We sell to packaging line builders, and they keep asking for a palletizing robot arm they can drop into their own cells. I want us to make one: four axes, with a gripper for cartons, about 600 a year. It takes 600 × 400 mm cartons of up to 70 kg off a conveyor, gripped across the 400 mm, and stacks them on pallets around it. The carton has to stay level the whole way. Total load at the tool face, gripper included, is 110 kg, at a reach of 2.4 m from the axis it swings about. At 1.5 m out, the tool face must get from 0.3 m up to 1.6 m above the floor. It should swing through at least 300° at 145°/s and turn the tool at least 270° either way at 400°/s.

It gets bolted to a concrete floor and has 1.3 × 1.2 m to stand on, not counting plugs. Some builders put it on steel platforms worked out for 1,135 kg, so that's the limit for everything, gripper included. These halls get hosed down: IP67. Many builders will fit their own grippers, so the tool face has to follow ISO 9409-1-125-6-M10.

The control cabinet is a separate job and stands apart. From it you get 400 V for the motors and 24 V; the hall has air at 6 bar. It all has to unplug at the robot. If power or air fails, the arm mustn't sag and the carton mustn't drop, and when power returns the robot should still know where it is. Someone will get a pallet jammed under it, so a fitter must be able to free each axis by hand.

---

**What a full swing asks**

145°/s is 2.53 rad/s. At 2.4 m that is 2.53² × 2.4 = 15.4 m/s² outward, so 110 kg pulls with 1,690 N. With gravity, a carton feels 18.2 m/s². These figures size the gripper, the levelling linkage and the waist.

A gantry would keep the carton level by itself, but its posts would stand round the pallets, far outside 1.3 × 1.2 m. So I take an arm on a turning base. The open question is where its motors sit. With a reducer and motor at the elbow, 60 kg or more rides on the lower arm and adds 60 × 9.81 × 0.945 = 556 N m at the shoulder. I estimate 2,550 N m there already, so that would use up the 3,100 N m the drive gives. A tilt motor at the wrist would have to hold about 690 N m in a full swing (1,690 × 0.55 − 110 × 9.81 × 0.22, with the load's centre 0.55 m below its pivot and 0.22 m ahead), more than axis 4 itself ever needs.

I therefore put both arm drives at the shoulder and let linkages do the rest. The right reducer turns the lower arm. The left one turns a 400 mm crank, and a parallel rod passes its motion to the tail of the upper arm. Two more parallelograms, through a triangle on the elbow shaft, hold the wrist level without a motor.

**Arm lengths and dead points**

The lower arm is 945 mm and the upper arm 1,025 mm. The shoulder stands 260 mm forward and 742.5 mm above the feet, and the flange axis is 220 mm ahead of the wrist pivot. With the arms 155° apart, shoulder to wrist is 1,923 mm, so the reach is 260 + 1,923 + 220 = 2,403 mm.

A parallelogram loses its grip as it folds flat. The controller keeps the arms 25° to 155° apart, so the parallel rod always has 400 × sin 25° = 169 mm of lever. Axis 3 needs 1,550 N m for weight and 2,400 N m to accelerate, both estimates; the rod then carries 3,950 / 0.169 = 23 kN, under 20 MPa in its shank. The levelling levers are 300 mm long, at 152° and 40°. Over the whole travel neither rod comes nearer than 20° to its dead point. In a swing the pull turns the wrist against the weight, but an arm that starts or brakes hard can pull the other way, so I add the two and allow for (110 × 9.81 × 0.22 + 1,690 × 0.55) / (0.3 × sin 20°) = 11.4 kN, taking the load's centre 0.55 m below the pivot, or about 12 kN with the wrist's own weight.

**The drives**

| Axis | Motor and ratio | Rated / peak, N m | Needed, N m |
|---|---|---|---|
| 1 | 20 N m, 154 | 2,450 / 7,300 | 6,350 peak |
| 2 | 23 N m, 171 | 3,100 / 7,800 | 2,550 held, 5,150 peak |
| 3 | 23 N m, 171 | 3,100 / 7,800 | 1,550 held, 3,950 peak |
| 4 | 4 N m, 57 | 180 / 540 | 180 reaches speed in 0.16 s |

Rated torque is motor × ratio × 0.8. Axis 1 brings an estimated 1,130 kg m² to speed in 0.45 s. Axis 4 turns about 4 kg m². Since weight stays below the rated torque, I need no balancing spring. All four reducers are cycloidal, with main bearings that carry their links directly. Each motor has a spring-applied brake; at the shoulder one holds 45 × 171 = 7,700 N m.

Nine cables and an air hose must pass the waist, so its reducer is hollow and the motor stands 199.5 mm to the side, driving through gears of 25 and 108 teeth, module 3. The gear steel is bought tempered and hobbed last, so no quench warps the teeth.

**Fitting crank and arm between the cheeks**

The crank lies between the lower arm and the left reducer. Together they fill 280 mm between cheeks 290 mm apart, and the frame's middle sits 65 mm left of the arm's plane. The crank also runs in a ball bearing in the arm's hub. That bearing's outer ring floats, so each reducer alone places its link; the two pilots in the frame are ground in line.

Base, frame, lower arm, crank, upper arm and parallel rod are sand-cast ductile iron. Welded boxes would need many hours of fitting and leave seams at the loaded corners; 600 sets a year justify patterns. Cores give hollow sections and cable ways, most faces have 1.5° of draft, and machining is left to seats, bores and holes. Triangle, levelling rods and wrist housing are cast aluminium, because they ride on the arms.

Elbow, triangle and wrist run on pairs of taper rollers. A ground spacer sets each preload, so the nut is simply pulled up solid. The rod eyes have sealed spherical rollers, which forgive small misalignment. Shafts and pivot pins are alloy steel, turned and ground. Motor housings are extruded, their shields turned or milled, brackets and flat covers laser-cut, and the rubber pads moulded. Reducers, windings, brakes, resolvers, bearings, seals and cylinders are bought.

Six pads catch overtravel of the two arms, two or three degrees past each limit. Axis 4 has no hard stop; only the controller limits it.

**Holding the carton**

Two 63 mm cylinders pull the jaws together: 2 × 2,803 mm² × 0.6 MPa = 3,360 N. Two linings at a friction of 0.5 hold 3,360 N, against 70 × 18.2 = 1,274 N in a full swing. Braking it adds 2.53 / 0.45 × 2.4 = 13.5 m/s² sideways, which makes 70 × 22.7 = 1,590 N. The gap between linings runs from 383 to 508 mm. The valve's spring sends air to the closing side, and a check valve traps it there. The gripper weighs about 30 kg, which leaves 80 kg for the carton.

**Cables, box and floor**

A connector box behind the base carries the sockets for power, signals and air, four brake buttons and a battery that keeps the turn counts. The cables lie loose in a braid through the waist. Those for wrist and gripper run up inside both arms and leave in a conduit, whose 1,280 mm loop follows the tool's turn. At each motor the glands sit in a small plate that comes off with cables and plugs, so a motor changes without cutting anything.

Eight M24 bolts in close pairs would be hard to place in concrete. They go into a steel floor plate instead, which spreads the load over thirteen M16 studs.

**Building it**

Waist reducer, centre gear and frame go onto the base as one unit. Lower arm and crank are hoisted between the cheeks together, and the shoulder reducers slide in from outside. Upper arm, parallel rod, wrist and levelling rods follow, then box, harness and covers. The gripper comes off as a unit on six screws. Grease nipples and oil plugs are reached from outside.

**Against the brief**

- Load 110 kg: met on drive torque, 2,550 of 3,100 N m held, from estimated link weights; not on strength until the lower arm's hub is thickened.
- Reach 2.4 m: met, 2,403 mm.
- 0.3 to 1.6 m at 1.5 m out: met, with the lower arm 41° forward at the bottom and upright at the top.
- Swing 300° at 145°/s: angle met, 330°. The motor then turns at 3,720 rpm, above the 6,000 W / 20 N m = 300 rad/s (2,865 rpm) of its rating. The torque its winding gives there on 400 V must be worked out, and a faster winding chosen if it falls short, before the speed is tested. The shoulder motors, at up to 3,420 rpm against 2,076, need the same.
- Tool ±270° at 400°/s: angle met, ±300°. The speed, at 3,800 rpm also above the motor's rating, needs that sum too; it and whether the conduit follows freely are to be tested.
- Level carton: the tool face stays level by geometry. Play, and whether a tall, heavy carton turns between the linings in a full swing, are to be tested, once the height that the linings can hold is worked out.
- 70 kg cartons: met on force, 3,360 N against 1,590 N. The linings press at 3,360 / (260 × 70) = 0.18 MPa, so soft cartons are to be tested.
- Floor space: met, 1,117 × 1,060 mm. The studs' hold in concrete, also when the waist hits its stop, is still to be calculated.
- Mass 1,135 kg: missed, about 1,188 kg, 5% over. The iron castings are where I would look first: at least 53 kg must come out of their walls, and their strength and stiffness then have to be worked out again.
- IP67: to be tested. Power socket, valve unit and cylinder switches are listed without this rating and must be ordered with it.
- ISO tool face: met, six M10 on 125 mm and an 80 mm pilot.
- Unplugging, brakes, buttons and position memory: provided. A shoulder brake holds 7,700 N m against 2,550. The buttons need the cabinet's 24 V, and an arm they free sinks under its weight, so it must be slung first. The battery's life is yet to be worked out. Grip after air loss is to be tested.

Weak spots, all still open:

- At full speed the lower arm carries ½ × 2,600 × 0.3 × 1.92 = 750 J, while a wide pad takes about 450 J and the narrow one behind the arm about 200 J. The brake must take the rest. It may be the very part that has failed, so each pad must take its arm's whole energy alone, and what the weight adds while the pad is squeezed; the pads' size and seats have to be worked out, and may cost a few degrees of travel, but none where the arms stretch out, as the reach has only 3 mm to spare.
- The waist's stop is a steel pin against iron, without a pad. A full swing carries ½ × 1,130 × 2.53² = 3,600 J, so drive and brake must slow it first. In case they don't, the stop needs a buffer on either side that takes the 3,600 J alone, with pin, stop and arms worked out for the shock: over the 15° that the swing can spare at either end, it is at least 3,600 / 0.26 = 13,800 N m, nearly twice the drive's peak.
- Cable twist is 165° / 0.95 m = 174°/m against 360° allowed. If only the 400 mm that stand upright twist, it is 412°/m, so the swing must end at ±150°, which also leaves the waist's buffer its 15°, and the clip above the waist must stand 20 mm higher, for 150° / 0.42 m = 357°/m. Much higher it would meet the crank at its lowest. The cables must then pass an endurance test.
- The slot in the lower arm's hub sees an estimated ±145 MPa where the iron bears ±175. That margin of 1.2 is too thin for a casting that holds up arm and load: the hub must be thickened round the slot until the stress is at most 175 / 1.5 = 117 MPa, and the added weight saved elsewhere.

The model that follows has none of these changes yet. I won't release it before the waist's buffer, the arms' pads, the stronger hub and the higher clip are in, nor before it weighs at most 1,135 kg with them, since platforms are built to that limit.

design.py (build123d, millimetres) builds the pieces and their assembly, and ends with product, the parts list, where each made piece names the folder of its shop programs. Part 1 of 6:

FILE: design.py
"""Four-axis palletizing robot, 110 kg at 2.4 m, on its floor plate, with a clamp gripper.

Base and frame are drawn with x forward, y to the robot's left and z up from the feet.
The links are drawn in their side view: x forward, y up, z along their pivots to the robot's right.
"""
import functools
import math
from collections import namedtuple

from build123d import *


X, Y, Z = Vector(1, 0, 0), Vector(0, 1, 0), Vector(0, 0, 1)
UP = (Align.CENTER, Align.CENTER, Align.MIN)
DOWN = (Align.CENTER, Align.CENTER, Align.MAX)

# Machined features. "way" points out of the metal, toward the spindle; the points lie on the finished face.
Facing = namedtuple("Facing", "name way points d stock island", defaults=(4, 0))
Flat = namedtuple("Flat", "name way points size stock along", defaults=(4, X))
Bore = namedtuple("Bore", "name way points steps lead", defaults=(1,))  # steps: (diameter, depth)
Drilled = namedtuple("Drilled", "name way points d depth head sink", defaults=(None, 0))  # head: counterbore (diameter, depth)
Tapped = namedtuple("Tapped", "name way points d length through pitch", defaults=(False, None))
Groove = namedtuple("Groove", "name way points d width")
Keyseat = namedtuple("Keyseat", "name way points length width depth")
COARSE = {3: 0.5, 4: 0.7, 5: 0.8, 6: 1, 8: 1.25, 10: 1.5, 12: 1.75, 16: 2, 20: 2.5, 24: 3}
DRILL_POINT = 140


def polar(r, angle, z=0):
    return Vector(r * math.cos(math.radians(angle)), r * math.sin(math.radians(angle)), z)


def ring(centre, pcd, angles, way=Z):
    """Points on a bolt circle round an axis along y or z."""
    return [Vector(centre) + (p if way.Z else Vector(p.X, 0, p.Y)) for p in (polar(pcd / 2, a) for a in angles)]


def spaced(count, first=0):
    return [first + 360 * k / count for k in range(count)]


# ---------------------------------------------------------------- Axes and pose
SHOULDER_X, SHOULDER_Z = 260, 742.5
LOWER_ARM, UPPER_ARM, CRANK = 945, 1025, 400
WRIST_X, FLANGE_DROP = 220, 251.5
LEVER = 300
REAR_PIN, FRONT_PIN = polar(LEVER, 152), polar(LEVER, 40)
A1, A2, A3, A4 = -12, -12, 8.5, 12
RANGE_1, RANGE_2, RANGE_3, RANGE_4 = (-165, 165), (-40, 85), (-20, 120), (-300, 300)

DRAFT, STOCK = 1.5, 3
TOOLING_HOLE, DEEP_TOOLING_HOLE = 5.5, 6  # the iron castings are screwed to the mill's table through such holes
PRESS, SLIP = 0.04, 0.04  # on the shaft's diameter
PIN_PRESS, CUP_PRESS = 0.06, 0.09  # ground pins in their ears, taper roller cups in their hubs
RING_PRESS, SMALL_RING_PRESS = 0.015, 0.01  # inner rings of ball bearings, k5
BOND = 0.1  # play of a seat that is fixed with retaining compound
PILOT_PLAY = 0.12  # on the milled pilot in the base

# Each of axes 1 to 3 is mastered by a pointer on two screws, whose tick stands at a witness on the link that turns
MARK, MARK_REACH, MARK_SCREWS, MARK_TICK = (52, 24, 2), 44, 12, (10, 0.2, 0.3)  # the tick: length, width, depth
WITNESS = (2, 0.8)  # a dimple
NIPPLE_THREAD, GREASE_WAY = 6, 4


def grease_port(at, way, depth):
    """The way into a hub, between its bearings, and the nipple's thread."""
    return [Drilled("grease way", way, [at], GREASE_WAY, depth), Tapped("grease nipple thread", way, [at], NIPPLE_THREAD, 7)]


# ---------------------------------------------------------------- End stops
# Rubber pads are met two or three degrees past each limit. Squeezed to half, a wide one takes about 450 J; the screws' heads lie deeper than that.
STOPS_2, STOPS_3, ARM_STOP = (-43, 88), (-22, 122), 68  # ARM_STOP: axis 3 less axis 2, either way
STOP_PAD, BACK_PAD_WIDTH, STOP_PAD_SCREWS = (90, 44, 25), 24, 66


def pad_taps(seats):
    return [Tapped("pad threads", seat.z_axis.direction, [(seat * Pos(s * STOP_PAD_SCREWS / 2, 0)).position for s in (-1, 1)], 6, 13) for seat in seats]


# ---------------------------------------------------------------- Floor plate
PLATE = (980, 1060, 20)
PAD, PAD_CORNER = (190, 120, 25), 30
BASE_Z = PLATE[2] + PAD[2]
FOOT_R, FOOT_SPREAD = 400, 7.5
FOOT_BOLT = polar(FOOT_R, FOOT_SPREAD)
FOOT_ANGLES = [a + s * FOOT_SPREAD for a in spaced(4, 45) for s in (-1, 1)]
ANCHORS = [(225 * i, 240 * j) for i in range(-2, 3) for j in range(-2, 3) if abs(j) == 2 or i == -2]  # none under the connector box
ANCHOR_HOLES = Drilled("anchor holes", Z, [(*p, PLATE[2]) for p in ANCHORS], 18, PLATE[2])
PLATE_JACKS = Tapped("levelling screw holes", Z, [(i * x, j * y, PLATE[2]) for x, y in ((345, 485), (450, 390)) for i in (-1, 1) for j in (-1, 1)], 12, PLATE[2], True)
PAD_TAPS = Tapped("hold-down threads", Z, [(s * FOOT_BOLT.Y, 0, PAD[2]) for s in (-1, 1)], 24, PAD[2], True)
GUIDE_SLEEVE, GUIDE_IN = (25, 32, 14), 5  # two sleeves round diagonal bolts locate the base; how deep they sit in the pads
PAD_GUIDE = Bore("guide sleeve seat", Z, PAD_TAPS.points[1:], [(GUIDE_SLEEVE[1], GUIDE_IN)], 0.5)

# ---------------------------------------------------------------- Base
DRUM_R, DRUM_FOOT, DRUM_TOP, DRUM_WALL = 342, 18, 186, 20
NECK_R, NECK_TOP, NECK_UNDER = 195, 236, 201
FOOT_X, FOOT_Y, FOOT_TOP = 380, 360, 46
BASE_REAR, CABLE_Z = -385, 85
STOP_R, STOP_FACE, STOP_TOP = 280, 238, 262
STOP_PADS = [s * a for a in range(30, 136, 15) for s in (-1, 1)]
SLEEVE_D, SLEEVE_FLANGE = 100, (130, 6)
WAIST_PILOT, WAIST_PCD = 200, 280
COVER_D, COVER_T, DRAIN_R, DRAIN_D = 670, 3, 250, 8
COVER_Z = DRUM_FOOT + COVER_T
BASE_FEET = Drilled("hold-down holes", Z, ring((0, 0, FOOT_TOP), 2 * FOOT_R, FOOT_ANGLES), 26, FOOT_TOP)
BASE_GUIDES = Bore("guide sleeve seats", -Z, ring((0, 0, 0), 2 * FOOT_R, FOOT_ANGLES[1::4]), [(GUIDE_SLEEVE[1], GUIDE_SLEEVE[2] - GUIDE_IN + 1)])
BASE_CARRIER = Drilled("carrier screw holes", Z, ring((0, 0, NECK_TOP), WAIST_PCD, spaced(12, 15)), 17.5, NECK_TOP - NECK_UNDER + 2)
BASE_CARRIER_SEATS = Facing("carrier screw seats", -Z, [(p.X, p.Y, NECK_UNDER) for p in BASE_CARRIER.points], 26)
BASE_COVER_TAPS = Tapped("bottom cover threads", -Z, ring((0, 0, COVER_Z), 640, spaced(8, 22.5)), 6, 12)
BASE_BOX_TAPS = Tapped("connector box threads", -X, [(BASE_REAR, y, z) for y in (-75, 75) for z in (96, 164)], 8, 18)
BASE_TOP = [
    Facing("reducer seat", Z, [(0, 0, NECK_TOP)], 2 * NECK_R + 10),
    Facing("bolt seats", Z, BASE_FEET.points, 48),
    Bore("pilot and sleeve bore", Z, [(0, 0, NECK_TOP)], [(WAIST_PILOT + PILOT_PLAY, 6), (SLEEVE_FLANGE[0] + 1, 6 + SLEEVE_FLANGE[1]), (SLEEVE_D, 39)])]
BASE_STOP_TAPS = Tapped("threads for extra stops", Z, ring((0, 0, DRUM_TOP + 9), 600, STOP_PADS), 12, 16)
BASE_JACKS = Tapped("jacking threads", Z, [(i * x, j * 330, FOOT_TOP + 2) for x in (305, 350) for i in (-1, 1) for j in (-1, 1)], 12, FOOT_TOP + 2 - DRUM_FOOT, True)
BASE_MARK_SEAT = Pos(-STOP_FACE, 0, DRUM_TOP - 6) * Rot(0, -DRAFT, 0) * Pos(0, 0, 72)  # the pointer stands upright on the waist stop
BASE_MARK = Tapped("zero mark threads", BASE_MARK_SEAT.x_axis.direction, [(BASE_MARK_SEAT * Pos(0, s * MARK_SCREWS / 2)).position for s in (-1, 1)], 4, 8)
BASE_UNDER = [
    Facing("feet", -Z, ring((0, 0, 0), 2 * FOOT_BOLT.X, spaced(4, 45)), 190),
    Facing("bottom cover seat", -Z, [(0, 0, COVER_Z)], COVER_D + 2),
    Flat("drain notch", -Z, [(0, DRUM_R - 10, DRUM_FOOT + 8)], (50, 22), 8, Y),
    BASE_CARRIER_SEATS, BASE_GUIDES, BASE_COVER_TAPS]
BASE_BOX_SEAT = Flat("connector box seat", -X, [(BASE_REAR, 0, 100)], (260, 170), 7, Y)
CABLE_WAY, TRANSIT = 76, 12

# ---------------------------------------------------------------- Connector box
BOX_REAR, BOX_Y, BOX_FOOT, BOX_TOP, BOX_WALL = -588, 290, 14, 200, 8
BOX_FLOOR, BOARD_Z = BOX_FOOT + BOX_WALL, 36
BOX_PLAN = [(BASE_REAR + 6, -BOX_Y + 65, 20), (BASE_REAR + 6, BOX_Y - 65, 20), (BASE_REAR - 50, BOX_Y, 20), (BOX_REAR - 6, BOX_Y, 20), (BOX_REAR - 6, -BOX_Y, 20), (BASE_REAR - 50, -BOX_Y, 20)]
BOX_INNER = (BASE_REAR - 10, BOX_REAR + 8)  # the inside of the front and the rear wall, at the rim
LID_T, FOAM_T, LID_GAP, LID_STOP_D = 4, 3, 2, 8  # the lid squeezes its foam by a third, down to a ring at each screw
LID_SIDE = [(-376, 225, 8), (-416, 268, 8), (-428, 305, 8), (-580, 305, 8), (-627, 262, 8)]
LID_SCREWS = [(-394, 0)] + [(x, s * y) for x, y in ((-394, 205), (-450, 278), (-579, 274), (-579, 100)) for s in (-1, 1)]
BOARD_T = 1.6
MEASURING_BOARD, MEASURING_AT = (130, 150), (-493, -165)
BRAKE_BOARD, BRAKE_AT = (100, 70), (-465, 205)
BOARD_EDGE, BOARD_HOLE = 5, 3.2
POWER_AT, SERIAL_AT, TOOL_AT, AIR_AT = (0, 85), (-190, 150), (-60, 160), (60, 160)  # y and z on the rear wall
BUTTONS_AT = [(135 + 36 * k, 160) for k in range(4)]
POWER_CUTOUT, POWER_SCREWS = (86, 36), (103, 32)  # heavy-duty bulkhead housing, size 16B


def board_holes(size, at=(0, 0)):
    return [(at[0] + i * (size[0] / 2 - BOARD_EDGE), at[1] + j * (size[1] / 2 - BOARD_EDGE)) for i in (-1, 1) for j in (-1, 1)]


BOX_LID_TAPS = Tapped("lid threads", Z, [(*p, BOX_TOP) for p in LID_SCREWS], 5, 12)
BOX_BOARD_TAPS = Tapped("board threads", Z, [(*p, BOARD_Z) for p in board_holes(MEASURING_BOARD, MEASURING_AT) + board_holes(BRAKE_BOARD, BRAKE_AT)], 3, 8)
BOX_EARTH_TAP = Tapped("earth thread", Z, [(-520, 90, BOARD_Z)], 6, 12)
BATTERY = (34, 62)  # a D cell in its sleeve
BOX_BATTERY_TAP = Tapped("battery clip thread", Z, [(-460, 92, BOARD_Z)], 6, 12)
BOX_POWER_TAPS = Tapped("power socket threads", -X, [(BOX_REAR, POWER_AT[0] + i * POWER_SCREWS[0] / 2, POWER_AT[1] + j * POWER_SCREWS[1] / 2) for i in (-1, 1) for j in (-1, 1)], 4, 12, True)
BOX_SCREW_WALL = 15
BOX_SCREW_SEATS = Flat("screw seats", -X, [(BASE_REAR - BOX_SCREW_WALL, y, 144) for _, y, _ in BASE_BOX_TAPS.points[::2]], (60, 116), 10, Y)
BOX_RIM = [Flat("rim", Z, [((BASE_REAR + BOX_REAR) / 2, 0, BOX_TOP)], (2 * BOX_Y + 30, 245), along=Y), BOX_LID_TAPS]
BOX_FRONT = [
    Flat("front seat", X, [(BASE_REAR, 0, 107)], (500, 220), 7, Y),
    Bore("cable way", X, [(BASE_REAR, 0, CABLE_Z)], [(CABLE_WAY, 26)]),
    Drilled("screw holes", X, BASE_BOX_TAPS.points, 9, 17)]
BOX_BACK = [
    Flat("socket face", -X, [(BOX_REAR, 0, 107)], (2 * BOX_Y + 30, 220), 7, Y),
    Flat("power socket cut-out", -X, [(BOX_REAR + 14, *POWER_AT)], POWER_CUTOUT, 14, Y),
    Tapped("signal socket threads", -X, [(BOX_REAR, *SERIAL_AT), (BOX_REAR, *TOOL_AT)], 20, 11, True, 1.5),
    Tapped("air bulkhead thread", -X, [(BOX_REAR, *AIR_AT)], 16, 11, True, 1),
    Tapped("button threads", -X, [(BOX_REAR, *p) for p in BUTTONS_AT], 16, 11, True, 1),
    BOX_POWER_TAPS]

# ---------------------------------------------------------------- Servo motors
# z = 0 is the flange's face, the shaft points to -z
Motor = namedtuple("Motor", "size diagonal length pilot pcd screw flange spigot stator rotor coil chamber tie end key front seal rear brake entry cover")
Entry = namedtuple("Entry", "gland x way plate screws screw thread")  # the power gland, its offset and the plug's way through the wall; the gland plate, its screws' spacing, size and thread
MAIN = Motor(180, 192, 295, 130, 215, 12, 20, 160, 140, 84, 16, 168, 92, 24, (8, 7, 4), (30, 62, 16), (30, 47, 7), (25, 52, 15), (116, 32), Entry(20, 14, 20, (84, 28), (72, 16), 4, 10), 8)
WAIST = MAIN._replace(length=218, stator=160, rotor=112, coil=10)  # a short motor, with a wider, tooth-wound stator
SMALL = Motor(130, 128, 185, 95, 145, 8, 16, 96, 96, 56, 12, 108, 61.5, 16, (5, 5, 3), (20, 47, 14), (20, 35, 7), (17, 40, 12), (74, 26), Entry(16, 10, 16, (48, 32), (38, 22), 3, 6), 6)
SHAFT_OUT, SHAFT_END, SPIGOT = 45, 35, 5
KEY_LENGTH, BRAKE_KEY_LENGTH = 25, 16
RESOLVER = (12, 52, 14)  # bore, outside, width
RESOLVER_EARS = 31
GLAND_DROP, GLAND_PLATE_T = 24, 6  # the glands stand below the cover's face, in a plate that comes off with the cables and their plugs
SIGNAL_GLAND, SIGNAL_WAY = 12, 16
GLAND_BORES = {20: 10.1, 16: 6.9, 12: 5.4}  # closed on their cables
RING_CORD, RING_GROOVE = 3, (4, 2.4)
GASKET_T, GASKET_GAP = 1.5, 1.2  # free, and under the cover
CENTRING = 2.5  # depth of the seats that centre the brake on its shield and the resolver on the brake
FLUTE, SIDE_SCREW_OFFSET = 3.5, 17  # a flute runs to each flange screw; the rear shield's screws stand beside it


def bolt_square(m, z=0):
    return ring((0, 0, z), m.pcd, spaced(4, 45))


def tie_points(m, z):
    """The screws of shield and cover stand in four of the housing's eight corners."""
    corner = math.degrees(math.atan2(m.diagonal / math.sqrt(2) - m.size / 2, m.size / 2))
    return ring((0, 0, z), 2 * m.tie, [corner, 180 - corner, 180 + corner, -corner])


Levels = namedtuple("Levels", "bearing stator step brake resolver gland top")


def levels(m):
    """Heights in a motor: front bearing, foot of the winding, the housing's step, brake, resolver, glands, end of the housing."""
    gland = m.length - GLAND_DROP
    resolver = gland - 10 - RESOLVER[2]
    brake = resolver - m.brake[1]
    return Levels(m.flange + SPIGOT - m.front[2], m.flange + SPIGOT + 3, brake - m.rear[2] - 4, brake, resolver, gland, m.length - m.cover - GASKET_GAP)


# ---------------------------------------------------------------- Axis 1
WAIST_RING, WAIST_BODY, WAIST_SPIGOT, WAIST_CASE_PCD = 470, 390, 370, 420
WAIST_FLANGE, FRAME_FOOT = 300, 345
WAIST_RATIO = 35.61
MODULE, GEAR_TEETH, PINION_TEETH, BACKLASH = 3, 108, 25, 0.06  # tempered steel, hobbed last so that no quench warps the teeth; the flanks bear 580 MPa at peak
GEAR_Z, GEAR_WIDTH, GEAR_PILOT, GEAR_PCD = 385, 24, 150, 196
GEAR_BEARING, GEAR_BEARING_Z = (130, 165, 18), 393  # 61826
WAIST_SEAL = (SLEEVE_D, 120, 12)
MOTOR_1_ANGLE, MOTOR_1_Z = 119, 443
MOTOR_1 = polar(MODULE * (GEAR_TEETH + PINION_TEETH) / 2, MOTOR_1_ANGLE, MOTOR_1_Z)

# ---------------------------------------------------------------- Frame, axes 2 and 3
DECK_R, DECK_TOP = 240, 430
FRAME_MID, OUTPUT_Y = 65, 140  # the cheeks' middle plane, and from there to each reducer's output face
CHEEK_IN, CHEEK_OUT, RING_OUT, RING_R = 145, 200, 230, 187  # from that plane
RV_BODY, RV_FLANGE, RV_PCD, RV_REAR = 284, 325, 304, 270  # shoulder reducer
RV_SEAT, RV_FACE, RV_END, RV_CARRIER = 55, 83, 105, 98  # from its output face
RV_PILOT, RV_OUTPUT_PCD, ADAPTOR_PCD, ADAPTOR_T = 120, 180, 250, 30
RV_OUTPUT_ANGLES, RV_OUTPUT_TAP = spaced(18, 10), 21
SHOULDER_RATIO = 171
LIFT_EYE = (434, 853)
EAR = Vector(SHOULDER_X + REAR_PIN.X, SHOULDER_Z + REAR_PIN.Y)
EAR_FACE = 180  # to the right of the arm's plane
CHEEK_WINDOWS = {1: [(210, 466, 24), (306, 466, 24)], -1: [(193, 485, 30), (297, 485, 30)]}
MARK_X, MARK_Z = 30, 933
WITNESS_UP = MARK_Z + MARK[2] + 1.5 - SHOULDER_Z
APRON, APRON_OUT = [(82, 404, 18), (379, 404, 26), (415, 575, 14), (260, 625, 14), (82, 570, 14)], 216  # the left cheek is thicker below its ring
APRON_BOSS = (368, 535, 24, 6)  # x, z, half its side, height
STOP_PIN_D, STOP_PIN_IN = 50, 55
NECK_CLIP_Z = 490
FRAME_CASE_TAPS = Tapped("waist reducer threads", -Z, ring((0, 0, FRAME_FOOT), WAIST_CASE_PCD, spaced(16)), 12, 23)
FRAME_MOTOR_TAPS = Tapped("motor threads", Z, ring(MOTOR_1, MAIN.pcd, spaced(4, MOTOR_1_ANGLE + 45)), 12, 18)
FRAME_OIL = Tapped("oil filler", Z, [(-95, -100, DECK_TOP)], 20, 18, True, 1.5)
LEVEL_WAY = polar(1, MOTOR_1_ANGLE - 45)
FRAME_LEVEL = Tapped("oil level hole", LEVEL_WAY, [MOTOR_1 + 117 * LEVEL_WAY - 40 * Z], 14, 14, False, 1.5)
FRAME_EQUIPMENT_TAPS = Tapped("equipment threads", Y, [(APRON_BOSS[0], FRAME_MID + APRON_OUT + APRON_BOSS[3], APRON_BOSS[1]), (105, FRAME_MID + APRON_OUT, 490)], 8, 14)
BOSS_LEAD = 1


def frame_under(stock=0):
    """stock: what is left on the pilot, which is ground. The gear bearing's inner ring slides onto its boss."""
    return [Facing("reducer seat", -Z, [(0, 0, FRAME_FOOT)], 2 * DECK_R + 14),
            Flat("nose", -Z, [(295, 0, FRAME_FOOT)], (170, 150)),
            Bore("reducer pilot", -Z, [(0, 0, FRAME_FOOT)], [(WAIST_SPIGOT - stock, 21)], 1 + stock / 2),
            Facing("end of the bearing boss", -Z, [(0, 0, GEAR_BEARING_Z)], 160),
            Facing("gear bearing seat", -Z, [(0, 0, GEAR_BEARING_Z + GEAR_BEARING[2] + 0.5)], 176, 20, GEAR_BEARING[0] - SLIP),
            Bore("stop pin bore", -Z, [(STOP_R, 0, FRAME_FOOT)], [(STOP_PIN_D, STOP_PIN_IN)]),
            Bore("way of the sleeve", -Z, [(0, 0, GEAR_BEARING_Z)], [(SLEEVE_D + 4, 26)], 0),
            Groove("sleeve seal bore", -Z, [(0, 0, DECK_TOP - WAIST_SEAL[2] - 0.5)], WAIST_SEAL[1], 14),
            FRAME_CASE_TAPS]


SHEET, BEND_R, FOOT, FOOT_HOLE = 3, 3, 36, 25  # sheet brackets: the foot and its holes are measured from the leg's back
BRIDGE_SCREWS = 160
TRUNK_D, ARM_BUNDLE_D = 29, 16
CLIP_REACH, CLIP_T = 10, 2  # from the bundle's surface to the screw; the band with its liner
BRIDGE_X = -TRUNK_D / 2 - CLIP_T - SHEET
FRAME_BRIDGE_TAPS = Tapped("cable bridge threads", Z, [(BRIDGE_X + FOOT_HOLE, s * BRIDGE_SCREWS / 2, DECK_TOP) for s in (-1, 1)], 6, 10)


def frame_top(stock=0):
    return [Flat("motor seat", Z, [MOTOR_1], (216, 216), along=polar(1, MOTOR_1_ANGLE)),
            Bore("motor pilot and pinion pocket", Z, [MOTOR_1], [(MAIN.pilot - stock, 8), (124, 63)], 1 + stock / 2)]


FRAME_JIG = [
    FRAME_MOTOR_TAPS, FRAME_OIL, FRAME_BRIDGE_TAPS, FRAME_EQUIPMENT_TAPS, Drilled("oil way", LEVEL_WAY, FRAME_LEVEL.points, 8, 58), FRAME_LEVEL,
    Drilled("stop pin screw hole", Z, [(STOP_R, 0, DECK_TOP)], 13.5, 31)]
DECK_TOOLING = Drilled("tooling holes", Z, [(x, y, DECK_TOP) for x, y in ((235, 185), (350, 185), (350, 110), (350, -66), (255, -66), (255, 110))], TOOLING_HOLE, 32)
MOTOR_PAD_TOOLING = Drilled("tooling holes", Z, [p + STOCK * Z for p in FRAME_MOTOR_TAPS.points[::3]], DEEP_TOOLING_HOLE, 78)
CHEEK_TOOLING = {s: [Drilled("tooling holes", s * Y, [(x, FRAME_MID + s * out, z) for x, z in spots], DEEP_TOOLING_HOLE, out - CHEEK_IN)
                     for out, spots in ((APRON_OUT if s > 0 else CHEEK_OUT, ((125, 450), (110, 550), (335, 500))), (CHEEK_OUT, ((410, 595), (455, 805))))] for s in (1, -1)}


def cheek_features(s, stock=0):
    """The reducer's seat in the left (1) or the right (-1) cheek; the two pilots are ground in line."""
    at = lambda out: (SHOULDER_X, FRAME_MID + s * out, SHOULDER_Z)
    seat = OUTPUT_Y + RV_SEAT
    return [Bore("reducer seat", s * Y, [at(RING_OUT)], [(RV_FLANGE + 9, RING_OUT - seat)], 0),
            Bore("reducer pilot", s * Y, [at(seat)], [(RV_BODY - stock, seat - CHEEK_IN + 1)], 1 + stock / 2),
            Tapped("reducer threads", s * Y, ring(at(seat), RV_PCD, spaced(16, 11.25), Y), 12, 25)]


# ---------------------------------------------------------------- Pivots
ROD_BEARING, DRIVE_BEARING = (30, 62, 25), (40, 80, 28)  # sealed spherical rollers
ELBOW_BEARING, TRIANGLE_BEARING, WRIST_BEARING = (60, 110, 23.75), (50, 90, 21.75), (40, 80, 19.75)  # 30212, 30210, 30208
ELBOW_SEAL, TRIANGLE_SEAL, WRIST_SEAL = (70, 110, 12), (70, 90, 10), (50, 80, 8)
CRANK_BEARING = (80, 125, 22)  # 6016
CIRCLIPS = {62: (65, 2, 2.15), 80: (83.5, 2.5, 2.65)}  # DIN 472: groove, ring, groove's width
EYE_R, EYE_HALF, EAR_T = 48, 20, 29
DRIVE_EYE_R, DRIVE_HALF, DRIVE_SHANK = 60, 22, 32
THRUST_PLAY = 0.1  # each eye runs between two thrust faces, which let its rod roll by 0.15 degrees at most
PIN_COLLAR, ROD_COVER_D, THRUST_WASHER_T = 42, 80, 3
EYE_GAP = THRUST_WASHER_T + THRUST_PLAY
PIN_THREAD = 25  # M25 x 1.5, for a lock nut KM5
FRAME_EAR = [
    Facing("ear", -Y, [(EAR.X, -EAR_FACE, EAR.Y)], 110),
    Bore("rod pin bore", -Y, [(EAR.X, -EAR_FACE, EAR.Y)], [(ROD_BEARING[0], EAR_T - 2)])]
FRAME_EAR_TAP = Tapped("rod pin thread", -Y, [(EAR.X, -EAR_FACE + EAR_T - 2, EAR.Y)], PIN_THREAD, 16, False, 1.5)


def eye_features(points, bearing, half):
    """A rod's eyes: the bearing lies against a shoulder, behind a circlip. Outer side first, then the inner."""
    groove, _, width = CIRCLIPS[bearing[1]]
    at = lambda z: [(x, y, z) for x, y in points]
    return ([Facing("eyes", Z, at(half), bearing[1] + 100),
             Bore("bearing seats", Z, at(half), [(bearing[1], half + bearing[2] / 2)]),
             Groove("circlip grooves", Z, at(bearing[2] / 2 + width), groove, width)],
            [Facing("eyes", -Z, at(-half), bearing[1] + 100), Bore("shoulders", -Z, at(-half), [(bearing[1] - 6, half - bearing[2] / 2 + 1)])])


def hub_features(x, half, cone, bearing, boss, s):
    """One side of a hub with two taper rollers back to back."""
    return [Facing("hub", s * Z, [(x, 0, s * half)], boss + 6),
            Bore("bearing seat", s * Z, [(x, 0, s * half)], [(bearing[1] - CUP_PRESS, half - cone + bearing[2]), (bearing[1] - 12, half + 1)])]


# ---------------------------------------------------------------- Lower arm
HUB_R, HUB_HALF = 148, 75
FORK_R, FORK_IN, FORK_OUT = 70, 83, 135  # this fork and the wrist's are too wide for the boring head, and are bored from both sides
LOWER_FRONT = [(HUB_R, 0), (147, 430, 2000), (121, 700, 1500), (68, 962)]
LOWER_REAR = [(-FORK_R, LOWER_ARM), (-69, 830, 600), (-39, 620, 1000), (-39, 300, 800), (-59, 155, 60), (-109, 100)]
LOWER_WIDTHS = [(-200, 70), (650, 70, 250), (840, 125, 200), (1100, 125)]
LOWER_ROOM_WIDTHS = [(-200, 40), (135, 40, 40), (200, 58, 60), (650, 58, 250), (760, 78, 100), (1100, 78)]
LOWER_WALL, LOWER_EDGE = 12, 18
LOWER_WINDOW = [(2, 432, 32), (93, 432, 32), (88, 560, 600), (72, 667, 32), (-4, 667, 32)]
HUB_SLOT = [(0, 0, 30), (-80, 140, 30), (-230, 140, 30), (-230, -230, 30), (230, -230, 30), (230, -140, 30)]  # the cables' way into the hub, and room for the parallel rod
HUB_SLOT_HALF, HUB_SLOT_R = 34, 24  # the waist's torque goes round its ends, which are well rounded
LOWER_CLIP = (16, 478)
FORK_LIP = [(125, 663, 5), (160, 663, 5), (160, 770, 5), (83, 770, 5)]  # the front wall leans in under the fork, clear of the upper arm while a pad is squeezed
EYE_SEAT = Vector(DRIVE_EYE_R - polar(CRANK, ARM_STOP).X + STOP_PAD[2], 360)  # the parallel rod's lower eye meets this pad, and the underside of the upper arm's tail the next
TAIL_STOP = Pos(0, LOWER_ARM) * Rot(0, 0, ARM_STOP) * Pos(-200, 3 - STOP_PAD[2])
LOWER_SEATS = [Plane(origin=EYE_SEAT, x_dir=Y, z_dir=-X).location, TAIL_STOP * Plane(origin=(0, 0, 0), x_dir=Z, z_dir=Y).location]
LOWER_PAD_TAPS = pad_taps(LOWER_SEATS)
BACK_LUG, LUG_OUT = Pos(-53, 215) * Rot(0, 0, -8), 77  # it squares the arm's edge where the frame's pad meets it
LOWER_EQUIPMENT_TAPS = Tapped("equipment threads", -X, [(-47, y, 0) for y in (484, 516)], 8, 14)
LOWER_RIGHT = [
    Facing("reducer face", Z, [(0, 0, HUB_HALF)], 256),
    Facing("fork", Z, [(0, LOWER_ARM, FORK_OUT)], 130),
    Bore("reducer pilot", Z, [(0, 0, HUB_HALF)], [(RV_PILOT, 6)]),
    Bore("elbow sleeve bore", Z, [(0, LOWER_ARM, FORK_OUT)], [(ELBOW_SEAL[0], FORK_OUT - FORK_IN + 1)]),
    Tapped("reducer threads", Z, ring((0, 0, HUB_HALF), RV_OUTPUT_PCD, RV_OUTPUT_ANGLES), 16, RV_OUTPUT_TAP)]
LOWER_LEFT = [
    Facing("crank side", -Z, [(0, 0, -HUB_HALF)], 256),
    Facing("fork", -Z, [(0, LOWER_ARM, -FORK_OUT)], 130),
    Bore("crank bearing seat", -Z, [(0, 0, -HUB_HALF)], [(CRANK_BEARING[1] + SLIP, CRANK_BEARING[2] + 2), (112, 36)]),  # the outer ring floats, so that each reducer alone places its link
    Bore("elbow shaft bore", -Z, [(0, LOWER_ARM, -FORK_OUT)], [(ELBOW_SEAL[0], FORK_OUT - FORK_IN + 1)])]
LOWER_BACK = [Flat("pad seat", -X, [EYE_SEAT], (124, 56), 8, Y)]
LOWER_TOOLING = [Drilled("tooling holes", s * Z, [(x, y, s * 92) for x, y in ((-10, 220), (115, 220), (-10, 390), (115, 390), (-5, 690), (75, 690))], TOOLING_HOLE, 42) for s in (1, -1)]
LUG_HALF = 8
FORK_CLIP, FORK_CLIP_BOSS = Vector(-28, 700, ARM_BUNDLE_D / 2 + CLIP_REACH), 28  # inside the rear wall
FORK_CLIP_HOLE = Drilled("clip screw hole", -X, [FORK_CLIP - FORK_CLIP_BOSS * X], 6.6, FORK_CLIP_BOSS + 1)
LOWER_JIG = [Tapped("clip thread", -Z, [(*LOWER_CLIP, -LUG_HALF)], 6, 2 * LUG_HALF, True), *LOWER_PAD_TAPS, LOWER_EQUIPMENT_TAPS, FORK_CLIP_HOLE, Drilled("witness", Z, [(MARK_X, WITNESS_UP, LUG_OUT)], *WITNESS)]

# ---------------------------------------------------------------- Crank and parallel rod
CLEVIS_IN, CLEVIS_OUT, CLEVIS_BORE = 26, 52, 50
CRANK_FACE, CRANK_HUB = -FRAME_MID - OUTPUT_Y, -HUB_HALF - 6
CRANK_PLAN = [(-470, -CLEVIS_OUT, 10), (-250, -CLEVIS_OUT, 40), (-150, -170, 40), (40, -170, 10), (40, -90, 10), (-135, -90, 30), (-240, CLEVIS_OUT, 30), (-470, CLEVIS_OUT, 10)]  # x, z
CRANK_POCKET, CRANK_HOLLOW = (-302, -262, -32, 32), (-150, -86, -27, 27)  # in both flanks behind the ears (x, z), and in the root's right side (x, y)
CRANK_RELIEF, CRANK_RELIEF_R = [(-423, 152, 30), (-160, -16, 40), (-80, -140, 30), (-70, 152, 30)], 25  # the neck bends and twists in its corner, which is well rounded
CRANK_TIP_R, CRANK_ROOT = 50, (-40, 0, 66)
CRANK_TAPER = math.degrees(math.asin((CRANK_ROOT[2] - CRANK_TIP_R) / (CRANK + CRANK_ROOT[0])))


def clevis_features(s):
    """The pin's head is let into the left ear; its sleeve slides in the right one."""
    steps = [(CLEVIS_BORE + 9, 4), (CLEVIS_BORE, CLEVIS_OUT - CLEVIS_IN + 3)]
    return [Bore("rod pin bore", s * Z, [(-CRANK, 0, s * CLEVIS_OUT)], steps, 0)]


CRANK_LEFT = [
    Facing("reducer face", -Z, [(0, 0, CRANK_FACE)], 250),
    Bore("reducer pilot", -Z, [(0, 0, CRANK_FACE)], [(RV_PILOT, 6)]),
    Tapped("reducer threads", -Z, ring((0, 0, CRANK_FACE), RV_OUTPUT_PCD, RV_OUTPUT_ANGLES), 16, RV_OUTPUT_TAP), *clevis_features(-1)]
CRANK_TOOLING = [Drilled("tooling holes", s * Z, [(x, j * y, middle + s * (half + 4)) for x, y, middle, half in ((-285, 36, 0, CLEVIS_OUT), (-124, 47, -130, 40)) for j in (-1, 1)], DEEP_TOOLING_HOLE + 1, 44) for s in (1, -1)]
CRANK_WITNESS = Drilled("witness", -Z, [(-WITNESS_UP, MARK_X, CRANK_FACE + 1)], *WITNESS)  # it stands just above its mark with the crank upright
CRANK_FEET = [Facing("tooling foot", Z, [(x, y, CLEVIS_OUT)], d, 11) for x, y, d in ((-254, -14, 50), (-CRANK - 8, 0, 90))]  # the casting lies on them and on the ear's boss until they are milled off
CRANK_RIGHT = [
    *CRANK_FEET,
    Facing("spigot's end", Z, [(0, 0, -HUB_HALF + CRANK_BEARING[2])], 104),
    Facing("bearing spigot", Z, [(0, 0, -HUB_HALF)], 126, 24, CRANK_BEARING[0] + RING_PRESS), *clevis_features(1)]

# ---------------------------------------------------------------- Upper arm
ELBOW_R, ELBOW_HALF, ELBOW_CONE = 76, 78, 64
TIP_R, TIP_HALF, TIP_CONE = 58, 66, 55
TAIL_R = 63
UPPER_UNDER = [(-215, 10), (200, 33, 1200), (430, 12, 3000), (1018, -TIP_R)]
UPPER_TOP = [(1035, 57), (400, 169, 1500), (110, 189, 1000), (-95, 170, 160), (-233, 59)]
UPPER_WIDTHS = [(-300, 64), (300, 64, 2000), (1150, 49)]
UPPER_WALL, UPPER_EDGE = 9, 22
KEEL = [(-CRANK, 0, TAIL_R), (-313, -22, -25), (-104, -27, -30), (0, 0, ELBOW_R), (104, -25, -30), (262, 44, 14), (50, -232, 300), (-330, -234, 300)]
KEEL_WIDTHS = [(-500, CLEVIS_OUT), (-330, CLEVIS_OUT, 150), (-235, 70, 150), (90, 70, 300), (300, 54)]
UPPER_WINDOWS = [[(28, 109, 28), (176, 105, 28)], [(588, 67, 29), (671, 57, 29)], [(842, 30, 28), (921, 19, 28)]]
TAIL_POCKETS = [[(-200, 36, 17), (-128, 36, 17)], [(-296, 36, 15), (-256, 36, 15)]]
HOSE_SLOT = (720, 880, 24)  # from, to, half its width
UPPER_CLIP = (590, 48)
BOSS_R = 15
LEFT_BOSSES = [(316, 106), (314, 66), (252, 118), (250, 78), (-34, 92), (-83, 92), (790, 54), (787, 14), (726, 66), (723, 26)]
RIGHT_BOSSES = [(252, 118), (250, 78), (726, 66), (723, 26)]


def boss_height(x):
    return 67 if x < 500 else 59


UPPER_SIDES = {s: hub_features(0, ELBOW_HALF, ELBOW_CONE, ELBOW_BEARING, 138, s) + hub_features(UPPER_ARM, TIP_HALF, TIP_CONE, WRIST_BEARING, 104, s) + clevis_features(s)
               + [Tapped("equipment threads", s * Z, [(x, y, s * boss_height(x)) for x, y in bosses], 6 if s > 0 else 10, 14, True)] for s, bosses in ((1, RIGHT_BOSSES), (-1, LEFT_BOSSES))}
UPPER_TOOLING = [Drilled("tooling holes", s * Z, [(x, y, s * 64) for x, y in ((-70, 135), (380, 50), (380, 135), (520, 40), (520, 115), (760, 75))], TOOLING_HOLE, 22) for s in (1, -1)]
ELBOW_GREASE = grease_port(polar(ELBOW_R - 4, 225), polar(1, 225), 24)
TIP_GREASE = grease_port(UPPER_ARM * X + polar(TIP_R, 263) + polar(28, 173), polar(1, 263), 42)
REST = (34, 30, 22)  # a block under the conduit
REST_TAP = Tapped("conduit rest thread", Y, [(960, 76, 0)], 6, 12)
UPPER_JIG = [Tapped("clip thread", -Z, [(*UPPER_CLIP, -LUG_HALF)], 6, 2 * LUG_HALF, True), *ELBOW_GREASE, *TIP_GREASE, REST_TAP]

# ---------------------------------------------------------------- Levelling linkage
WRIST_EAR_FACE = 99
UPPER_ROD_Z = WRIST_EAR_FACE + EYE_GAP + EYE_HALF
LOWER_ROD_Z = EAR_FACE + EYE_GAP + EYE_HALF
TRIANGLE_IN = UPPER_ROD_Z + EYE_HALF + EYE_GAP
TRIANGLE_MID = (TRIANGLE_IN + EAR_FACE) / 2
TRIANGLE_R, TRIANGLE_HUB, TRIANGLE_BAR = 63, (138, 222), 22
TRIANGLE_CONES = (150, 199.5)
TRIANGLE_GROOVE = (8, 7)  # in the outer side of each bar: half its width, depth
TRIANGLE_GREASE = grease_port(Vector(0, -TRIANGLE_R - 1, sum(TRIANGLE_CONES) / 2), -Y, 25)
LOWER_ROD_PATH = [(0, 0), (-64, 190), (-64, 745), (0, LOWER_ARM)]
LOWER_SHANK, UPPER_SHANK, SHANK_HALF = 27, 25, 15
TRIANGLE_RIGHT = [
    Facing("hub", Z, [(0, 0, TRIANGLE_HUB[1])], 2 * TRIANGLE_R + 6),
    Facing("rear corner", Z, [REAR_PIN + EAR_FACE * Z], 100),
    Bore("bearing seat", Z, [(0, 0, TRIANGLE_HUB[1])], [(TRIANGLE_BEARING[1] - CUP_PRESS, TRIANGLE_HUB[1] - TRIANGLE_CONES[1] + TRIANGLE_BEARING[2]), (80, 52)]),
    Bore("rear pin bore", Z, [REAR_PIN + EAR_FACE * Z], [(ROD_BEARING[0], 40)]),
    Facing("nut seat", Z, [FRONT_PIN + (TRIANGLE_IN + EAR_T) * Z], 52, 10)]
TRIANGLE_LEFT = [
    Facing("hub", -Z, [(0, 0, TRIANGLE_HUB[0])], 2 * TRIANGLE_R + 6),
    Facing("front corner", -Z, [FRONT_PIN + TRIANGLE_IN * Z], 100),
    Bore("bearing seat", -Z, [(0, 0, TRIANGLE_HUB[0])], [(TRIANGLE_BEARING[1] - CUP_PRESS, TRIANGLE_CONES[0] + TRIANGLE_BEARING[2] - TRIANGLE_HUB[0])]),
    Bore("front pin bore", -Z, [FRONT_PIN + TRIANGLE_IN * Z], [(ROD_BEARING[0], 30)]),
    Facing("nut seat", -Z, [REAR_PIN + (EAR_FACE - EAR_T) * Z], 52, 10)]

# ---------------------------------------------------------------- Wrist and axis 4
WRIST_IN, WRIST_OUT, WRIST_BOSS, WRIST_NUT = 70, 96, 112, 93
PLATFORM_D, PLATFORM_TOP, PLATFORM_UNDER = 205, -125, -163
WRIST_RV, WRIST_RV_BODY, WRIST_RV_PCD = 190, 160, 175
WRIST_RV_FLANGE, WRIST_OUTPUT, WRIST_RATIO = -190, -207, 57
FLANGE_D, FLANGE_PILOT, FLANGE_PCD = 160, 80, 125  # ISO 9409-1-125-6-M10
FLANGE_T = FLANGE_DROP + WRIST_OUTPUT
OUTPUT_PILOT, OUTPUT_PCD = 60, 104
WRIST_PLATE = [(-37, -47), (122, -146, 20), (262, -146, 20), (250, 30, 400), (276, 186)]
WRIST_THROAT = [(186, 209), (130, 28, 65), (62, 28, 45), (30, 52)]
WRIST_RECESS = [(48, -48, 12), (130, -112, 14), (232, -112, 14), (222, 30, 300), (232, 120, 14), (188, 120, 14), (150, -2, 70), (72, -2, 12)]
WRIST_ARM = [(0, 0, TIP_R), (140, -119, 27), (240, -136, 10), (222, -47, -80)]  # the left arm; its foot runs out along the platform
WRIST_WEB_AT, WRIST_WEB_T = Pos(-25, -39) * Rot(0, 0, -31), 18  # a web joins the arms' undersides to the platform and takes the waist's swing
WRIST_WEB = [(45, -80, 3), (195, -80, 5), (195, 80, 5), (45, 80, 3), (45, 72, 3), (115, 69, 50), (115, -69, 50), (45, -72, 3)]  # down the slope, z
WRIST_TAB = WRIST_X + 100
WRIST_CASE_TAPS = Tapped("reducer threads", -Y, ring((WRIST_X, PLATFORM_UNDER, 0), WRIST_RV_PCD, spaced(16, 11.25), Y), 8, 25)  # 23 engaged in the aluminium: 63 MPa of shear at full preload, where T6 yields at 95
WRIST_MOTOR_TAPS = Tapped("motor threads", Y, ring((WRIST_X, PLATFORM_TOP, 0), SMALL.pcd, spaced(4, 45), Y), 8, 16)
WRIST_UNDER = [
    Facing("reducer seat", -Y, [(WRIST_X, PLATFORM_UNDER, 0)], PLATFORM_D + 8),
    Bore("reducer and motor pilots", -Y, [(WRIST_X, PLATFORM_UNDER, 0)], [(WRIST_RV_BODY, 13), (SMALL.pilot, 42)]), WRIST_CASE_TAPS]
WRIST_MOTOR_SEAT = Flat("motor seat", Y, [(WRIST_X, PLATFORM_TOP, 0)], (146, 136))
WRIST_RIGHT = [
    Facing("pivot boss", Z, [(0, 0, WRIST_BOSS)], 110), Facing("ear", Z, [FRONT_PIN + WRIST_EAR_FACE * Z], 90),
    Bore("sleeve bore", Z, [(0, 0, WRIST_BOSS)], [(72, WRIST_BOSS - WRIST_NUT + 1), (WRIST_SEAL[0], WRIST_BOSS - WRIST_IN + 1)]),
    Bore("rod pin bore", Z, [FRONT_PIN + WRIST_EAR_FACE * Z], [(ROD_BEARING[0], EAR_T + 1)])]
WRIST_LEFT = [Facing("pivot boss", -Z, [(0, 0, -WRIST_EAR_FACE)], 110), Bore("shaft bore", -Z, [(0, 0, -WRIST_EAR_FACE)], [(WRIST_SEAL[0], EAR_T + 1)])]
WRIST_BOSSES = [(238, 150), (198, 128), (232, 100), (190, 82)]
HOLDER_TAP = Tapped("conduit holder thread", -Z, [(50, 44, -WRIST_OUT)], 12, 18)
WRIST_OIL = [Tapped("oil port", way, [Vector(WRIST_X, PLATFORM_TOP - 16) + way * (PLATFORM_D + 1) / 2], 10, 12, False, 1) for way in ring((0, 0, 0), 2, (-22.5, 22.5), Y)]
WRIST_OIL_WAYS = [Drilled("oil way", f.way, f.points, 6, 58) for f in WRIST_OIL]
WRIST_GAUGE_TAP = Tapped("level gauge thread", Y, [(WRIST_TAB, PLATFORM_TOP - 2, 0)], 5, 8)
WRIST_BOSS_TAPS = Tapped("equipment threads", -Z, [(x, y, WRIST_IN - 2) for x, y in WRIST_BOSSES], 8, WRIST_OUT - WRIST_IN + 2, True)
WRIST_JIG = [WRIST_MOTOR_TAPS, WRIST_GAUGE_TAP, WRIST_BOSS_TAPS, HOLDER_TAP, *WRIST_OIL_WAYS, *WRIST_OIL]

# ---------------------------------------------------------------- Gripper: z = 0 is the tool flange's face
SPACER_D, SPACER_H = 150, 120
GRIP_PLATE = (280, 540, 15)
GRIP_UNDER = -SPACER_H - GRIP_PLATE[2]
JAW, JAW_Y, JAW_TOP = (370, 108, 10), 250, -184
LINING, LINING_DROP = (260, 70, 4), 17  # rubber on the jaws' inner faces, below their middle
BAR, BAR_CORNER = (280, 50, 54), 2
BAR_Y = JAW_Y - BAR[1] / 2
RAIL_X, RAIL_FROM, RAIL_LENGTH, RAIL_HEIGHT = 102, 50, 220, 30  # size 20 profile rails
RAIL_HOLES = [RAIL_FROM + 20 + 60 * k for k in range(4)]
CARRIAGE_HOLES = [(i * 16, j * 18) for i in (-1, 1) for j in (-1, 1)]
BAR_TOP = GRIP_UNDER - RAIL_HEIGHT
JAW_SCREWS, JAW_SCREW_Z = (-RAIL_X, -40, 40, RAIL_X), -205
CYLINDER_Z, CYLINDER_BODY, CYLINDER_SIZE, CYLINDER_SCREWS, STROKE = -180, 246, 75, 56.5, 125  # ISO 15552; one in line with each rail, so that the tool screws stay free between them
CYLINDER_BORE, CYLINDER_COLLAR, ROD_SHOULDER, ROD_THREAD, ROD_NUT = 63, 45, 37, 32, 8
CYLINDER_PORTS, PORT_THREAD = (17, CYLINDER_BODY - 17), (16.66, 1.337)  # from the rear face; G3/8
ROD_OUT = 2 * (JAW_Y - BAR[1]) - CYLINDER_BODY - ROD_SHOULDER - ROD_NUT  # of the stroke, as drawn
VALVE_AT, VALVE = (-75, 150), (70, 70, 70)
VALVE_SCREWS = 90
VALVE_ELBOW, VALVE_POCKET = 152, 55
VALVE_MOUTH = Rot(0, 0, 80) * Pos(0, 0, VALVE_ELBOW) * Rot(0, 10, 0) * Pos(92, 0, 0)  # the conduit leaves the elbow along its x
GUARD_AT, GUARD_SCREWS = (62, 205), 70
CONDUIT_D = 35
HOLDER_RING = Plane(origin=(20, 35, -175), z_dir=(2, -5, -6))


# ---------------------------------------------------------------- Turned pieces
Turned = namedtuple("Turned", "outer inner holes relief thread", defaults=(None, (), None, None))  # relief: (diameter, from, to); thread: (d, pitch, from, to)


def stepped(start, *steps, lead=0.8, bore=False):
    """The outline (radius, z) of diameters that follow each other, each given as (diameter, its far end), with a lead-in on every edge that stands out."""
    way = -1 if bore else 1
    radii = [-way * math.inf, *[d / 2 for d, _ in steps], -way * math.inf]
    ends = [start, *[z for _, z in steps]]
    points = []
    for before, r, after, z0, z1 in zip(radii, radii[1:], radii[2:], ends, ends[1:]):
        first, last = (min(lead, way * (r - other)) for other in (before, after))
        points += [(r - way * first, z0), (r, z0 + first)] if first > 0 else [(r, z0)]
        points += [(r, z1 - last), (r - way * last, z1)] if last > 0 else [(r, z1)]
    return [p for p, q in zip(points, points[1:] + [(-1, 0)]) if math.dist(p, q) > 1e-6]


def bored(start, *steps, lead=0.8):
    return stepped(start, *steps, lead=lead, bore=True)


SLEEVE_SEAT = NECK_TOP - 6 - SLEEVE_FLANGE[1]
CABLE_SLEEVE = Turned(stepped(NECK_UNDER - 3, (SLEEVE_D + PRESS, SLEEVE_SEAT), (SLEEVE_FLANGE[0], SLEEVE_SEAT + SLEEVE_FLANGE[1]), (SLEEVE_D, DECK_TOP + 8), lead=2),
                      bored(NECK_UNDER - 3, (86, DECK_TOP + 8), lead=2))
CENTRE_GEAR = Turned(stepped(GEAR_Z, (MODULE * (GEAR_TEETH + 2), GEAR_Z + GEAR_WIDTH)), bored(GEAR_Z, (GEAR_PILOT, GEAR_BEARING_Z), (GEAR_BEARING[1] - RING_PRESS, GEAR_Z + GEAR_WIDTH)))
GEAR_HOLES = Drilled("screw holes", Z, ring((0, 0, GEAR_Z + GEAR_WIDTH), GEAR_PCD, spaced(8)), 9, GEAR_WIDTH, (15, 9))
PINION_FOOT = GEAR_Z - MOTOR_1_Z - 1
PINION_HEAD, HUB_END, HUB_SEAT = PINION_FOOT + GEAR_WIDTH + 2, SHAFT_END - SHAFT_OUT, -SHAFT_OUT - 0.5
PINION = Turned(stepped(PINION_FOOT, (MODULE * (PINION_TEETH + 2), PINION_HEAD), (48, HUB_END)), bored(PINION_FOOT, (34, HUB_SEAT), (MAIN.end, HUB_END), lead=0.5))
STOP_PIN = Turned(stepped(220, (40, 285), (STOP_PIN_D - SLIP, FRAME_FOOT + STOP_PIN_IN), lead=2), holes=[Tapped("screw thread", Z, [(0, 0, FRAME_FOOT + STOP_PIN_IN)], 12, 24)])
RV_BORE = 226
ADAPTOR = Turned(stepped(-4, (RV_BORE - SLIP, 0), (RV_REAR, ADAPTOR_T), lead=1.5), bored(-4, (MAIN.pilot, ADAPTOR_T)))
ADAPTOR_HOLES = Drilled("screw holes", Z, ring((0, 0, ADAPTOR_T), ADAPTOR_PCD, spaced(8, 22.5)), 9, ADAPTOR_T, (14, 9))
ADAPTOR_MOTOR_TAPS = Tapped("motor threads", Z, bolt_square(MAIN, ADAPTOR_T), MAIN.screw, 18)
ADAPTOR_OIL = Tapped("oil level hole, filler and drain", Z, ring((0, 0, ADAPTOR_T), 208, (5, 80, 260)), 14, ADAPTOR_T + 4, True, 1.5)

NUTS = {25: (38, 7), 40: (58, 11), 50: (70, 14)}  # KM5, and KMK8 and KMK10 with a locking screw: outside, width
ELBOW_END, WRIST_END = TRIANGLE_CONES[1] + NUTS[50][1] + 1, WRIST_NUT + NUTS[40][1] + 1
ELBOW_SHAFT = Turned(stepped(-FORK_OUT - 15, (56, -FORK_OUT - 8), (100, -FORK_OUT), (ELBOW_SEAL[0] + 2 * PRESS, -FORK_IN + 2), (ELBOW_SEAL[0], -ELBOW_CONE), (ELBOW_BEARING[0], TRIANGLE_CONES[0] - 4), (TRIANGLE_BEARING[0], ELBOW_END), lead=1.2),
                     relief=(47.6, TRIANGLE_CONES[1] - 5, TRIANGLE_CONES[1] - 1), thread=(TRIANGLE_BEARING[0], 1.5, ELBOW_END, TRIANGLE_CONES[1] - 1))
ELBOW_SLEEVE = Turned(stepped(ELBOW_CONE, (ELBOW_SEAL[0] - SLIP, TRIANGLE_CONES[0]), lead=1), bored(ELBOW_CONE, (ELBOW_BEARING[0] + SLIP, TRIANGLE_CONES[0]), lead=0.5))
WRIST_SHAFT = Turned(stepped(-WRIST_EAR_FACE - 7, (80, -WRIST_EAR_FACE), (WRIST_SEAL[0] + PIN_PRESS, -WRIST_IN + 2), (WRIST_SEAL[0], -TIP_CONE), (WRIST_BEARING[0], WRIST_END), lead=1.2),
                     relief=(37.6, WRIST_NUT - 5, WRIST_NUT - 1), thread=(WRIST_BEARING[0], 1.5, WRIST_END, WRIST_NUT - 1))

WRIST_SLEEVE = Turned(stepped(TIP_CONE, (WRIST_SEAL[0] - SLIP, WRIST_NUT), lead=1), bored(TIP_CONE, (WRIST_BEARING[0] + SLIP, WRIST_NUT), lead=0.5))


def cone_spacer(bearing, span, stock=0):
    """It stands between the cones of a pair whose backs are span apart. Its faces are ground to the pair's preload, so that the nut is pulled up solid"""
    half = span / 2 - bearing[2] + CONE_FACE + stock
    return Turned(stepped(-half, (bearing[0] + 10, half), lead=0.5), bored(-half, (bearing[0] + 0.1, half), lead=1))


CONE_FACE = 2  # a cone's small face, above its cup's back
ELBOW_PAIR, TRIANGLE_PAIR, WRIST_PAIR = (ELBOW_BEARING, 2 * ELBOW_CONE), (TRIANGLE_BEARING, TRIANGLE_CONES[1] - TRIANGLE_CONES[0]), (WRIST_BEARING, 2 * TIP_CONE)
THRUST_RING_D, THRUST_RING_OUT = 96, 24.5
THRUST_RING = Turned(stepped(DRIVE_BEARING[2] / 2, (CLEVIS_BORE, DRIVE_HALF + THRUST_PLAY), (THRUST_RING_D, THRUST_RING_OUT), lead=0.5), bored(DRIVE_BEARING[2] / 2, (DRIVE_BEARING[0] + SLIP, THRUST_RING_OUT), lead=0.5))
CLEVIS_PIN_END = 38
CLEVIS_PIN = Turned(stepped(-CLEVIS_OUT, (CLEVIS_BORE + 8, -CLEVIS_OUT + 4), (CLEVIS_BORE + PIN_PRESS, -THRUST_RING_OUT), (DRIVE_BEARING[0], CLEVIS_PIN_END)),
                    holes=[Tapped("lock screw thread", Z, [(0, 0, CLEVIS_PIN_END)], 12, 20), Tapped("puller thread", -Z, [(0, 0, -CLEVIS_OUT)], 20, 24)])
CLEVIS_SLEEVE = Turned(stepped(THRUST_RING_OUT, (CLEVIS_BORE - SLIP, CLEVIS_OUT - 6), lead=0.5), bored(THRUST_RING_OUT, (DRIVE_BEARING[0] + SLIP, CLEVIS_PIN_END + 2), (13.5, CLEVIS_OUT - 6), lead=0.3))
PIN_SEAT = -EYE_HALF - EYE_GAP  # a rod pin's z = 0 is the middle of its bearing
PIN_NUT, PIN_END = PIN_SEAT - EAR_T, PIN_SEAT - EAR_T - 10
ROD_PIN = Turned(stepped(PIN_END, (PIN_THREAD, PIN_NUT + 4), (ROD_BEARING[0] - 0.02, PIN_SEAT), (PIN_COLLAR, -ROD_BEARING[2] / 2), (ROD_BEARING[0], ROD_BEARING[2] / 2 - 0.5), lead=1),
                 holes=[Tapped("cover thread", Z, [(0, 0, ROD_BEARING[2] / 2 - 0.5)], 10, 20)], relief=(22.6, PIN_NUT, PIN_NUT + 4), thread=(PIN_THREAD, 1.5, PIN_END, PIN_NUT))
PIN_FLATS = 38
ROD_COVER_TOP = EYE_HALF + 7
ROD_COVER = Turned(stepped(ROD_BEARING[2] / 2, (PIN_COLLAR, EYE_HALF + EYE_GAP), (ROD_COVER_D, ROD_COVER_TOP), lead=1), [(5.5, ROD_BEARING[2] / 2), (5.5, ROD_COVER_TOP - 5.7), (11.2, ROD_COVER_TOP)])  # countersunk for ISO 10642 M10
TOOL_FLANGE = Turned(stepped(0, (FLANGE_D, 22), (FLANGE_D - 3, FLANGE_T), lead=1), bored(0, (FLANGE_PILOT, 8), (40, FLANGE_T - 6), (OUTPUT_PILOT, FLANGE_T)))
FLANGE_HOLES = Drilled("screw holes", -Z, ring((0, 0, 0), OUTPUT_PCD, spaced(6, 15)), 11, FLANGE_T, (17.5, 20))
FLANGE_TAPS = Tapped("tool threads", -Z, ring((0, 0, 0), FLANGE_PCD, spaced(6, 30)), 10, 18)
